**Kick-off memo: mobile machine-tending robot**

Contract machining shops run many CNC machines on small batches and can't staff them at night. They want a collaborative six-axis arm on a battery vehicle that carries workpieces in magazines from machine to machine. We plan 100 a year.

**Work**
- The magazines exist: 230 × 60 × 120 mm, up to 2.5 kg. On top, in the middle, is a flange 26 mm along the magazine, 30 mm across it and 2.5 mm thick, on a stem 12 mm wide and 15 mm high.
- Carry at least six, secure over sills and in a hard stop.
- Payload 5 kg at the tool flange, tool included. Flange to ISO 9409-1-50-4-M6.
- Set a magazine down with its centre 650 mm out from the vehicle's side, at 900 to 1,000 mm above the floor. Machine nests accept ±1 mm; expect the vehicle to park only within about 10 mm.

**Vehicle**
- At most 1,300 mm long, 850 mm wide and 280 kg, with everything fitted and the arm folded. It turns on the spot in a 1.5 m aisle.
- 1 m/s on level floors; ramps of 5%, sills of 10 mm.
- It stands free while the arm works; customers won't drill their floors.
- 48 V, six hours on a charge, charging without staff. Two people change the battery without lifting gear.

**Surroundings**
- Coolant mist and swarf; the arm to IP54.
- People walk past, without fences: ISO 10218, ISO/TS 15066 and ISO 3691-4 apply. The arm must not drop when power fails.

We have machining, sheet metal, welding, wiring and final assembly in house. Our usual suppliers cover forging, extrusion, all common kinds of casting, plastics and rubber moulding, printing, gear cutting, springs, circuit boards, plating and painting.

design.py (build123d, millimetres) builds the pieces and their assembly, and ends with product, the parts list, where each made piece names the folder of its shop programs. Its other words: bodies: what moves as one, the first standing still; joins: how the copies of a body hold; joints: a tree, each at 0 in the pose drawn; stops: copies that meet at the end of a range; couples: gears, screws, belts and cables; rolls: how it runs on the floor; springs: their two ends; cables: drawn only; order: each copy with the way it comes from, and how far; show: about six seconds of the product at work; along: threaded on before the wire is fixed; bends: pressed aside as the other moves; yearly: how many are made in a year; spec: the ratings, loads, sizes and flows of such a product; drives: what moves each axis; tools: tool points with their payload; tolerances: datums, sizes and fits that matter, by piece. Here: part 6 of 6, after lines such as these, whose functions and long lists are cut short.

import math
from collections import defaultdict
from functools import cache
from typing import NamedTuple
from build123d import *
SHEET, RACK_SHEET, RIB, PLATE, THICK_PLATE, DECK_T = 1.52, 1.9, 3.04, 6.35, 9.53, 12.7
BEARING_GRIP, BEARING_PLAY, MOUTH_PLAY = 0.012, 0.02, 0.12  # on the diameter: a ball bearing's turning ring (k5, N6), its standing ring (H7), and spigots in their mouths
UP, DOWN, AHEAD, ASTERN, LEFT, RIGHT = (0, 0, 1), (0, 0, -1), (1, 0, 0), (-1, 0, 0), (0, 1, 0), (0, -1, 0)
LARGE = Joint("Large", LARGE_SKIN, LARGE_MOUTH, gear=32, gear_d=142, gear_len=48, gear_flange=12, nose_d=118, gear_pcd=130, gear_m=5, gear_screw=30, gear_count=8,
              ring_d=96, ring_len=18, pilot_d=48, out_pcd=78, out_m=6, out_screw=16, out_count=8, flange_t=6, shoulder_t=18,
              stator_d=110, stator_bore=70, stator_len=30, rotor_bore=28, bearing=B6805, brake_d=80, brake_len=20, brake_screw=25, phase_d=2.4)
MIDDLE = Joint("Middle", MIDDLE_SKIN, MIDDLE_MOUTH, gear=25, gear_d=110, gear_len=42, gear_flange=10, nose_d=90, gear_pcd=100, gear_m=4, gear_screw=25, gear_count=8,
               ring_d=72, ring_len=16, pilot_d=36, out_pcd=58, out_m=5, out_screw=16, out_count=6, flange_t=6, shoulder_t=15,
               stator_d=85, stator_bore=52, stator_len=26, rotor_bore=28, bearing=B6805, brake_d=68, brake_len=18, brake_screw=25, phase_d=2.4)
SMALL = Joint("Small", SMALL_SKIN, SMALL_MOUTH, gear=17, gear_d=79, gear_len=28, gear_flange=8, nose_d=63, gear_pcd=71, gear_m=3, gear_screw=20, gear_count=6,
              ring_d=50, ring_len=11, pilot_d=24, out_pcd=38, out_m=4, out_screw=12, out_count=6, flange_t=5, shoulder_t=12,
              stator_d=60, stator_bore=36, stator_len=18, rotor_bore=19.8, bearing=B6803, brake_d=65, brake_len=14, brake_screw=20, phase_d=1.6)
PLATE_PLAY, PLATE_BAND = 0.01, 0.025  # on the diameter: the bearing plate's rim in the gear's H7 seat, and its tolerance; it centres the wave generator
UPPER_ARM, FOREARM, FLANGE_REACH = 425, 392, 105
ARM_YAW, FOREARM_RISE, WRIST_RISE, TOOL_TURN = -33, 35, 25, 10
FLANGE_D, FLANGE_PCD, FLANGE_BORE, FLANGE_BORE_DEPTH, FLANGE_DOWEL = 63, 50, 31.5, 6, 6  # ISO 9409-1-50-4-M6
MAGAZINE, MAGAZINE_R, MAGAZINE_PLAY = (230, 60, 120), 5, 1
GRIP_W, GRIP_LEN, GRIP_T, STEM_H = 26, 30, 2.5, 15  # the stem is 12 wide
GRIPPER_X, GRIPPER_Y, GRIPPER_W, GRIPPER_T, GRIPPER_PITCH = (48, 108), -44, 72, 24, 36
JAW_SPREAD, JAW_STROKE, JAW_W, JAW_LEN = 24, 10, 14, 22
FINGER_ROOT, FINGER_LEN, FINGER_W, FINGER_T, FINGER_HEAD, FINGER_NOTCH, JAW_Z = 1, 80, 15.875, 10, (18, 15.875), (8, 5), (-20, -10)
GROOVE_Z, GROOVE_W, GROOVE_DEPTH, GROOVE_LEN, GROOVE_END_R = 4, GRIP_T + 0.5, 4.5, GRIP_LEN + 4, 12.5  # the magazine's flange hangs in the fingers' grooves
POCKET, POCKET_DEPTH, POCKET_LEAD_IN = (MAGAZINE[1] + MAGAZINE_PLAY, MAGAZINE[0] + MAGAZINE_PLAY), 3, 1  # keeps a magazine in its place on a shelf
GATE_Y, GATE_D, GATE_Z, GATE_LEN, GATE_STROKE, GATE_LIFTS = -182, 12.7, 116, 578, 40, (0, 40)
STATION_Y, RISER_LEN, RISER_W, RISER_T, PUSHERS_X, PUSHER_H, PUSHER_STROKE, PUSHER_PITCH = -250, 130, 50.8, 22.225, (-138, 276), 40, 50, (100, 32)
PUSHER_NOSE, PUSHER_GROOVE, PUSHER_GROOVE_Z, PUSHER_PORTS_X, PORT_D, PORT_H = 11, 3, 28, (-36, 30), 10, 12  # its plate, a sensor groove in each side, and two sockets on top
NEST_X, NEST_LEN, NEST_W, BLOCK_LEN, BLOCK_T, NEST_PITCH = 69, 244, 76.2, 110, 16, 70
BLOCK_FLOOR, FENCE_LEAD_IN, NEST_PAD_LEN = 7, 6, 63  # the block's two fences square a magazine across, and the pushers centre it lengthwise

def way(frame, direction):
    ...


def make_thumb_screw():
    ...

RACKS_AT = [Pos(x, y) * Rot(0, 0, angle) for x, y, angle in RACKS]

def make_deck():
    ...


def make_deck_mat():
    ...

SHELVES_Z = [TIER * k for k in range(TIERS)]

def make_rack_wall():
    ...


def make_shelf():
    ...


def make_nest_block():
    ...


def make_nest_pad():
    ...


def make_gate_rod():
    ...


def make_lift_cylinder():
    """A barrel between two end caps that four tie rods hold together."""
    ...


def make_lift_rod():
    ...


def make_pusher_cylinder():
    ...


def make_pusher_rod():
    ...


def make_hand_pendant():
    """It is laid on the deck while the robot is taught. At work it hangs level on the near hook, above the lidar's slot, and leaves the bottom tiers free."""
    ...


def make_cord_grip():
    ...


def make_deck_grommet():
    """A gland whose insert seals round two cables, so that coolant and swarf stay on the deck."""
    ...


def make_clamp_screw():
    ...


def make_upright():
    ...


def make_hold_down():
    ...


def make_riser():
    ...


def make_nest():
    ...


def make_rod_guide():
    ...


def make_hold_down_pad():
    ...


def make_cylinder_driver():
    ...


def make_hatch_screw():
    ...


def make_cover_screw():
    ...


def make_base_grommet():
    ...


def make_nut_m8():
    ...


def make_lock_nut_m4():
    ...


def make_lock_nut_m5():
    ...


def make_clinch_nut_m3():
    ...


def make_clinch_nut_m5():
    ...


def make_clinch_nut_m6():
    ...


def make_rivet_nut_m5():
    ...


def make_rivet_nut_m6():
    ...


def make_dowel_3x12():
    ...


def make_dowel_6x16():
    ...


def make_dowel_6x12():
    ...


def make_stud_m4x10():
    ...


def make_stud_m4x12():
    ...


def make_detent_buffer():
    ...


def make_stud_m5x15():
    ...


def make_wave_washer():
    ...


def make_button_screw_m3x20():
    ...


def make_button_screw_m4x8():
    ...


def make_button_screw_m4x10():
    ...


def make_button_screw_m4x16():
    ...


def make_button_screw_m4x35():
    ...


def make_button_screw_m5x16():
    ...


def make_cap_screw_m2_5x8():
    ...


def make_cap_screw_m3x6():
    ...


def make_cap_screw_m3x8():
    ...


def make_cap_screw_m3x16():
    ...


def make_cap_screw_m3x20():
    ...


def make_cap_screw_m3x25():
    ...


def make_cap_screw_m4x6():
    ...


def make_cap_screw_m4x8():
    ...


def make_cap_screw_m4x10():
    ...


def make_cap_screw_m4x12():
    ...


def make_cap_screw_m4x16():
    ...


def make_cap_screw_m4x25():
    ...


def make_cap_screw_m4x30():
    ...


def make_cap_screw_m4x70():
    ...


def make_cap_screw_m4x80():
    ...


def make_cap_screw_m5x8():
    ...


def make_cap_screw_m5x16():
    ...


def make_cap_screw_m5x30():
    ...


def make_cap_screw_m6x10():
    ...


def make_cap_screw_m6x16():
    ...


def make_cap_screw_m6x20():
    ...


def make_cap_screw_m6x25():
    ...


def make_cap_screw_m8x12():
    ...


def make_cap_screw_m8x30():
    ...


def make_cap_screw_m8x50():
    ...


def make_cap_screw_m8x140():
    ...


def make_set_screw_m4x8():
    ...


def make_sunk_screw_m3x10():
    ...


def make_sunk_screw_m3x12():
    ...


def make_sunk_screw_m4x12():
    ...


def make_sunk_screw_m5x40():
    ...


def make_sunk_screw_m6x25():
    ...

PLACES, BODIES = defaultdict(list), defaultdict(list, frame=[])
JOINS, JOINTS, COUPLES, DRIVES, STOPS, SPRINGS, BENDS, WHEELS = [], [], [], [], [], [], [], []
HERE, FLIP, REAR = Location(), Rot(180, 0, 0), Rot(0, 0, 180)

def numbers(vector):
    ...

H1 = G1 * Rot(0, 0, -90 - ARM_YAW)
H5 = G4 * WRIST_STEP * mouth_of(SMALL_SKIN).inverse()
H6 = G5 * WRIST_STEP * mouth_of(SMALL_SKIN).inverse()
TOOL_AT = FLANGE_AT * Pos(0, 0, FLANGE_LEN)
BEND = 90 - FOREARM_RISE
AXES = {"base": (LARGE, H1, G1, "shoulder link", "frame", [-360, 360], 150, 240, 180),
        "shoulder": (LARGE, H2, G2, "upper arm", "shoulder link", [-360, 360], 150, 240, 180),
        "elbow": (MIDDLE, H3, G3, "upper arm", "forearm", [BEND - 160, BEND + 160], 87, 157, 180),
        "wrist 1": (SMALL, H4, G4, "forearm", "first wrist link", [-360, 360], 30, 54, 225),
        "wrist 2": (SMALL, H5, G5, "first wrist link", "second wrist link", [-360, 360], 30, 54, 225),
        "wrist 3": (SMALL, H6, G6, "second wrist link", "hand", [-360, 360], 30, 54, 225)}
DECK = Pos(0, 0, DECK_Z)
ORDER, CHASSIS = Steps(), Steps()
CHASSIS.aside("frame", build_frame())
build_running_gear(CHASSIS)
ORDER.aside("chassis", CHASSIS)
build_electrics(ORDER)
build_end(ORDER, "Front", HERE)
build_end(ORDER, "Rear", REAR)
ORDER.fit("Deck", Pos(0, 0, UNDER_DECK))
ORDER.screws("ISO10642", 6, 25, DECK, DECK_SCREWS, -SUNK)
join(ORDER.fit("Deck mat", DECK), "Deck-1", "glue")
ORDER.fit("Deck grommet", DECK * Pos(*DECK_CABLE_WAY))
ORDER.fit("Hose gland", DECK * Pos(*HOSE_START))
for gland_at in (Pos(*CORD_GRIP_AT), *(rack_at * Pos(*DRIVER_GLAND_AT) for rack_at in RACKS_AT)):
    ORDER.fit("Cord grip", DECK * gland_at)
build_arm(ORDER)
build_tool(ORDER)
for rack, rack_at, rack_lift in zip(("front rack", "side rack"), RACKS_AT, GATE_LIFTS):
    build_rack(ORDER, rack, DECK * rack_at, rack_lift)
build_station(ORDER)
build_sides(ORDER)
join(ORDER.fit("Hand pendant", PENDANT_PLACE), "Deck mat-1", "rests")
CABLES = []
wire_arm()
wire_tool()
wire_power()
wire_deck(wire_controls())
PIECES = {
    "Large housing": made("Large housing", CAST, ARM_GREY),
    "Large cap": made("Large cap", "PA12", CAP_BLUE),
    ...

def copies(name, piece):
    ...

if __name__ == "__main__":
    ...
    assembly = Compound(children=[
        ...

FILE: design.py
        *copies("Deck", make_deck()),  # Deck
        *copies("Deck mat", make_deck_mat()),  # Deck mat
        *copies("Nest pad", make_nest_pad()),  # Nest pad
        *copies("Rack wall", make_rack_wall()),  # Rack wall
        *copies("Shelf", make_shelf()),  # Shelf
        *copies("Gate rod", make_gate_rod()),  # Gate rod
        *copies("Upright", make_upright()),  # Upright
        *copies("Hold-down", make_hold_down()),  # Hold-down
        *copies("Riser", make_riser()),  # Riser
        *copies("Nest", make_nest()),  # Nest
        *copies("Rod guide", make_rod_guide()),  # Rod guide
        *copies("Nest block", make_nest_block()),  # Nest block
        *copies("Lift cylinder", make_lift_cylinder()),  # Lift cylinder
        *copies("Hold-down pad", make_hold_down_pad()),  # Hold-down pad
        *copies("Lift rod", make_lift_rod()),  # Lift rod
        *copies("Pusher cylinder", make_pusher_cylinder()),  # Pusher cylinder
        *copies("Pusher rod", make_pusher_rod()),  # Pusher rod
        *copies("Cylinder driver", make_cylinder_driver()),  # Cylinder driver
        *copies("Hand pendant", make_hand_pendant()),  # Hand pendant
        *copies("Hatch screw", make_hatch_screw()),  # Hatch screw
        *copies("Cover screw", make_cover_screw()),  # Cover screw
        *copies("Thumb screw", make_thumb_screw()),  # Thumb screw
        *copies("Clamp screw", make_clamp_screw()),  # Clamp screw
        *copies("Base grommet", make_base_grommet()),  # Base grommet
        *copies("Deck grommet", make_deck_grommet()),  # Deck grommet
        *copies("Nut M8", make_nut_m8()),  # Nut M8
        *copies("Lock nut M4", make_lock_nut_m4()),  # Lock nut M4
        *copies("Lock nut M5", make_lock_nut_m5()),  # Lock nut M5
        *copies("Clinch nut M3", make_clinch_nut_m3()),  # Clinch nut M3
        *copies("Clinch nut M5", make_clinch_nut_m5()),  # Clinch nut M5
        *copies("Clinch nut M6", make_clinch_nut_m6()),  # Clinch nut M6
        *copies("Rivet nut M5", make_rivet_nut_m5()),  # Rivet nut M5
        *copies("Rivet nut M6", make_rivet_nut_m6()),  # Rivet nut M6
        *copies("Cord grip", make_cord_grip()),  # Cord grip
        *copies("Dowel 3x12", make_dowel_3x12()),  # Dowel 3x12
        *copies("Dowel 6x16", make_dowel_6x16()),  # Dowel 6x16
        *copies("Dowel 6x12", make_dowel_6x12()),  # Dowel 6x12
        *copies("Stud M4x10", make_stud_m4x10()),  # Stud M4x10
        *copies("Stud M4x12", make_stud_m4x12()),  # Stud M4x12
        *copies("Stud M5x15", make_stud_m5x15()),  # Stud M5x15
        *copies("Wave washer", make_wave_washer()),  # Wave washer
        *copies("Detent buffer", make_detent_buffer()),  # Detent buffer
        *copies("Button screw M3x20", make_button_screw_m3x20()),  # Button screw M3x20
        *copies("Button screw M4x8", make_button_screw_m4x8()),  # Button screw M4x8
        *copies("Button screw M4x10", make_button_screw_m4x10()),  # Button screw M4x10
        *copies("Button screw M4x16", make_button_screw_m4x16()),  # Button screw M4x16
        *copies("Button screw M4x35", make_button_screw_m4x35()),  # Button screw M4x35
        *copies("Button screw M5x16", make_button_screw_m5x16()),  # Button screw M5x16
        *copies("Cap screw M2.5x8", make_cap_screw_m2_5x8()),  # Cap screw M2.5x8
        *copies("Cap screw M3x6", make_cap_screw_m3x6()),  # Cap screw M3x6
        *copies("Cap screw M3x8", make_cap_screw_m3x8()),  # Cap screw M3x8
        *copies("Cap screw M3x16", make_cap_screw_m3x16()),  # Cap screw M3x16
        *copies("Cap screw M3x20", make_cap_screw_m3x20()),  # Cap screw M3x20
        *copies("Cap screw M3x25", make_cap_screw_m3x25()),  # Cap screw M3x25
        *copies("Cap screw M4x6", make_cap_screw_m4x6()),  # Cap screw M4x6
        *copies("Cap screw M4x8", make_cap_screw_m4x8()),  # Cap screw M4x8
        *copies("Cap screw M4x10", make_cap_screw_m4x10()),  # Cap screw M4x10
        *copies("Cap screw M4x12", make_cap_screw_m4x12()),  # Cap screw M4x12
        *copies("Cap screw M4x16", make_cap_screw_m4x16()),  # Cap screw M4x16
        *copies("Cap screw M4x25", make_cap_screw_m4x25()),  # Cap screw M4x25
        *copies("Cap screw M4x30", make_cap_screw_m4x30()),  # Cap screw M4x30
        *copies("Cap screw M4x70", make_cap_screw_m4x70()),  # Cap screw M4x70
        *copies("Cap screw M4x80", make_cap_screw_m4x80()),  # Cap screw M4x80
        *copies("Cap screw M5x8", make_cap_screw_m5x8()),  # Cap screw M5x8
        *copies("Cap screw M5x16", make_cap_screw_m5x16()),  # Cap screw M5x16
        *copies("Cap screw M5x30", make_cap_screw_m5x30()),  # Cap screw M5x30
        *copies("Cap screw M6x10", make_cap_screw_m6x10()),  # Cap screw M6x10
        *copies("Cap screw M6x16", make_cap_screw_m6x16()),  # Cap screw M6x16
        *copies("Cap screw M6x20", make_cap_screw_m6x20()),  # Cap screw M6x20
        *copies("Cap screw M6x25", make_cap_screw_m6x25()),  # Cap screw M6x25
        *copies("Cap screw M8x12", make_cap_screw_m8x12()),  # Cap screw M8x12
        *copies("Cap screw M8x30", make_cap_screw_m8x30()),  # Cap screw M8x30
        *copies("Cap screw M8x50", make_cap_screw_m8x50()),  # Cap screw M8x50
        *copies("Cap screw M8x140", make_cap_screw_m8x140()),  # Cap screw M8x140
        *copies("Set screw M4x8", make_set_screw_m4x8()),  # Set screw M4x8
        *copies("Sunk screw M3x10", make_sunk_screw_m3x10()),  # Sunk screw M3x10
        *copies("Sunk screw M3x12", make_sunk_screw_m3x12()),  # Sunk screw M3x12
        *copies("Sunk screw M4x12", make_sunk_screw_m4x12()),  # Sunk screw M4x12

        *copies("Sunk screw M5x40", make_sunk_screw_m5x40()),  # Sunk screw M5x40
        *copies("Sunk screw M6x25", make_sunk_screw_m6x25()),  # Sunk screw M6x25
    ])


def pose(*angles):
    return dict(zip(AXES, angles))


def pushers(travel):
    return {"rear pusher": travel, "front pusher": travel}


def gripping(seat, back=0, up=0):
    """The pose, flange down, that holds a magazine so far back from its seat and above it. The fingers point along the seat's x."""
    grooves = Pos(GRIPPER_X[1] + FINGER_ROOT + FINGER_LEN - GRIP_LEN / 2, GRIPPER_Y, JAW_Z[1] + GROOVE_Z + GROOVE_W / 2)
    tool = seat * Pos(-back, 0, up + MAGAZINE[2] + STEM_H + GRIP_T / 2) * FLIP * grooves.inverse()
    (x, y, z), fingers, aside = tool.position - H1.position, way(tool, AHEAD), (H6.position - H1.position).dot(way(H1, AHEAD))
    out, high = math.sqrt(x ** 2 + y ** 2 - aside ** 2) - (H6.position - H5.position).length, z + FLANGE_REACH
    yaw, span = math.degrees(math.atan2(y, x) - math.asin(aside / math.hypot(x, y))), math.hypot(out, high)
    upper, fore = (math.degrees(math.atan2(high, out) + side * math.acos((span ** 2 + a ** 2 - b ** 2) / (2 * span * a))) for side, a, b in ((1, UPPER_ARM, FOREARM), (-1, FOREARM, UPPER_ARM)))
    return pose(*numbers((yaw - ARM_YAW, 90 - upper, BEND + fore - upper, WRIST_RISE - FOREARM_RISE + fore, 0, yaw + TOOL_TURN - math.degrees(math.atan2(fingers.Y, fingers.X)))))


# A magazine is lifted out of its pocket, drawn straight out of its tier, and then back and up until its corners clear the rack whichever way it points; only then is it turned
APPROACH, POCKET_LIFT, WITHDRAWAL, FREE_LIFT, CARRY_LIFT = 60, 10, 175, 50, 220
TIER_SEAT = DECK * RACKS_AT[0] * Pos(0, 0, SHELVES_Z[2] + PLATE - POCKET_DEPTH)
STATION_SEAT = DECK * Pos(NEST_X, STATION_Y, RISER_T + BLOCK_FLOOR) * Rot(0, 0, 90)
BEFORE_TIER, IN_TIER = gripping(TIER_SEAT, APPROACH), gripping(TIER_SEAT)
OUT_OF_POCKET, OUT_OF_TIER, CLEAR_OF_RACK = (gripping(TIER_SEAT, back, up) for back, up in ((0, POCKET_LIFT), (WITHDRAWAL / 2, POCKET_LIFT), (WITHDRAWAL, FREE_LIFT)))
TURNED, OVER_STATION, IN_STATION = (gripping(STATION_SEAT, 0, up) for up in (CARRY_LIFT, FREE_LIFT, 0))
OFF_STATION = gripping(STATION_SEAT, APPROACH)
AT_TAG = pose(-50, 12, -10, 15, 30, -60)  # the camera reads the tag of the machine beside it
GRIP_TRAVEL = JAW_SPREAD - FINGER_W / 2 + GROOVE_DEPTH - GRIP_W / 2
PUSH_TRAVEL = (PUSHERS_X[1] - PUSHERS_X[0] - RISER_LEN - MAGAZINE[0]) / 2 - PUSHER_NOSE


def joint_tolerances(j):
    """The bearing plate's rim is never over its seat's size, and the bearing's seat runs true to the rim."""
    rim, race = numbers(((j.gear_d - PLATE_PLAY) / 2, 0, j.plate_t / 2)), numbers(((j.bearing.d + BEARING_PLAY) / 2, 0, j.bearing.width / 2))
    plate = [{"at": rim, "size": numbers((PLATE_PLAY - PLATE_BAND, PLATE_PLAY))}, {"at": race, "size": "H7", "position": PLATE_BAND}]
    return {f"{j.name} bearing plate": {"datums": [[j.gear_pcd / 2, 0, 0], rim], "features": plate},
            f"{j.name} housing": {"features": [{"at": [j.gear_d / 2, 0, j.z_shoulder + j.plate_t / 2], "size": "H7"}]}}


product = {
    "name": "Mobile machine-tending robot with a six-axis collaborative arm",
    "yearly": 100,
    "pieces": PIECES,
    "bodies": dict(BODIES),
    "joins": JOINS,
    "joints": JOINTS,
    "stops": STOPS,
    "couples": COUPLES,
    "springs": SPRINGS,
    "bends": BENDS,
    "drives": DRIVES,
    "tolerances": joint_tolerances(LARGE) | joint_tolerances(MIDDLE) | joint_tolerances(SMALL),
    "rolls": {"along": [1, 0, 0], "wheels": WHEELS},
    "tools": [{"on": "Tool flange-1", "at": numbers(TOOL_AT.position), "payload_kg": 5}],
    # Rails
    #   48 V, 63 A: battery > plug > fuse > main relay; back by the return block. A branch fuse and the key switch feed the relay's coil.
    #   48 V switched, 60 A: main relay > two contactors in series > fuse block > arm controller (32 A) and the two wheel drives (20 A each).
    #   48 V logic, 0.4 A, which a stop leaves on: main relay > third branch fuse > arm controller (1 A) > bus cable > drive boards, encoders, LED ring.
    #   48 V brakes, 1 A, which a stop cuts: third branch fuse > both contactors' auxiliary contacts in series > arm controller (1.5 A) > bus cable >
    #   the arm's brakes. It has no link to the motors' rail, so a motor that is driven backward can't hold a brake open.
    #   Charge, 30 A: contacts > both poles of the charge contactor > fuse block (32 A) > fuse > plug. The dock feeds the contactor's coil
    #   by the pilot, so the contacts are dead anywhere else, and a flat battery can be charged.
    #   Release, 48 V 3 A: fuse > fuse block > two buttons, which work with the key off and after a stop. While one is held, the wheel drives
    #   lift their brakes, or the arm's boards lift theirs and short the motors, so that the arm yields slowly; the arm controller leads this supply
    #   onto the logic and brake rails through diodes. The vehicle shuts down at 10% charge.
    #   24 V, 12 A: main relay > branch fuse > converter > fused distribution block > computer, router, safety controller, fan and
    #   the arm controller's logic.
    #   24 V switched, 4 A: distribution block > the safety controller's relay outputs > deck hub.
    #   Thin cables have two or more cores and carry their own return; ties hold them to the frame and are left off
    # Arm: the harness runs from the arm controller from drive board to drive board, through the wire tubes. Its two power cores (48 V, 30 A;
    #   4 mm2 to the elbow, 2.5 beyond) end in ring lugs, which lie in pairs on each board's screw terminals: M4 for plus, M3 for return.
    #   Its grey bus cable has keyed five-pole plugs (brakes, logic, 0 V, CANH, CANL) and four cores: between the boards the black core is their 0 V.
    #   Each board drives its motor (three orange cores, 1.5 mm2 or at the wrists 0.75, in a 30 A plug) and its brake (black lead; a 48 V coil,
    #   chopped to half to hold), reads the brake's switch back, and reads both encoder discs with its own sensors.
    #   The LED ring's own four-core lead takes logic, 0 V, CANH and CANL from wrist 3's board, and its driver ends the bus.
    #   Motor currents, rated and for two seconds: large 15 and 24 A, middle 9 and 15 A, small 4 and 7 A; the gears pass on 75%.
    #   The controller shares its 30 A among the joints, and its chopper feeds the braking resistor.
    # Tool: arm controller > hose (switched 24 V, Ethernet, I/O) > junction box > camera, ring light, gripper, part sensor, range sensor.
    # Wheels: each wheel drive > one orange hybrid cable (phases, brake, encoder) > gearmotor; CAN from the computer.
    # Deck: deck hub (24 V, CAN) > cylinder drivers > lift cylinders; > front pusher; > service socket > rear pusher. The pushers have their own drivers.
    # Stop circuit, yellow, two channels: four stop buttons, two bumpers, two scanners and the reset button > safety controller >
    #   both contactors' coils, the deck hub, the wheel drives' safe torque off and the arm controller's safety board.
    #   A stop is of category 1: the boards brake the joints by their motors, and after 0.5 s the contactors cut motors and brakes, whatever
    #   the boards do. Logic and encoders stay on. A board that finds its brake's switch shorted bars the next start.
    #   Without supply every brake closes, and the cylinders lock themselves.
    # Computer: lidar, router, battery's protection board (by the plug's pilot contacts), light bars and deck hub. Router: arm controller and the two side sockets.
    "cables": CABLES,
    "order": ORDER,
    "show": [{"move": {"roll": 300}, "seconds": 1},
             {"move": {**CLEAR_OF_RACK, "front rack hold-down": GATE_STROKE}, "seconds": 0.6},
             {"move": BEFORE_TIER, "seconds": 0.3},
             {"move": IN_TIER, "seconds": 0.3},
             {"move": {"left jaw": GRIP_TRAVEL}, "seconds": 0.2},
             {"move": OUT_OF_POCKET, "seconds": 0.2},
             {"move": OUT_OF_TIER, "seconds": 0.3},
             {"move": CLEAR_OF_RACK, "seconds": 0.3},
             {"move": {**TURNED, "front rack hold-down": 0}, "seconds": 1},
             {"move": OVER_STATION, "seconds": 0.4},
             {"move": IN_STATION, "seconds": 0.3},
             {"move": {"left jaw": 0}, "seconds": 0.2},
             {"move": OFF_STATION, "seconds": 0.3},
             {"move": {**AT_TAG, **pushers(PUSH_TRAVEL)}, "seconds": 1},
             {"move": {**pose(0, 0, 0, 0, 0, 0), **pushers(0)}, "seconds": 0.8}],
    "spec": {"grams": 230000, "volts": 48, "run_hours": 6,
             "size": [1150, None, None], "mates": [["Tool flange-1", f"PCD {FLANGE_PCD}"]],
             "loads": [{"on": "Tool flange-1", "newtons": 50, "way": [0, 0, -1]}]},
}
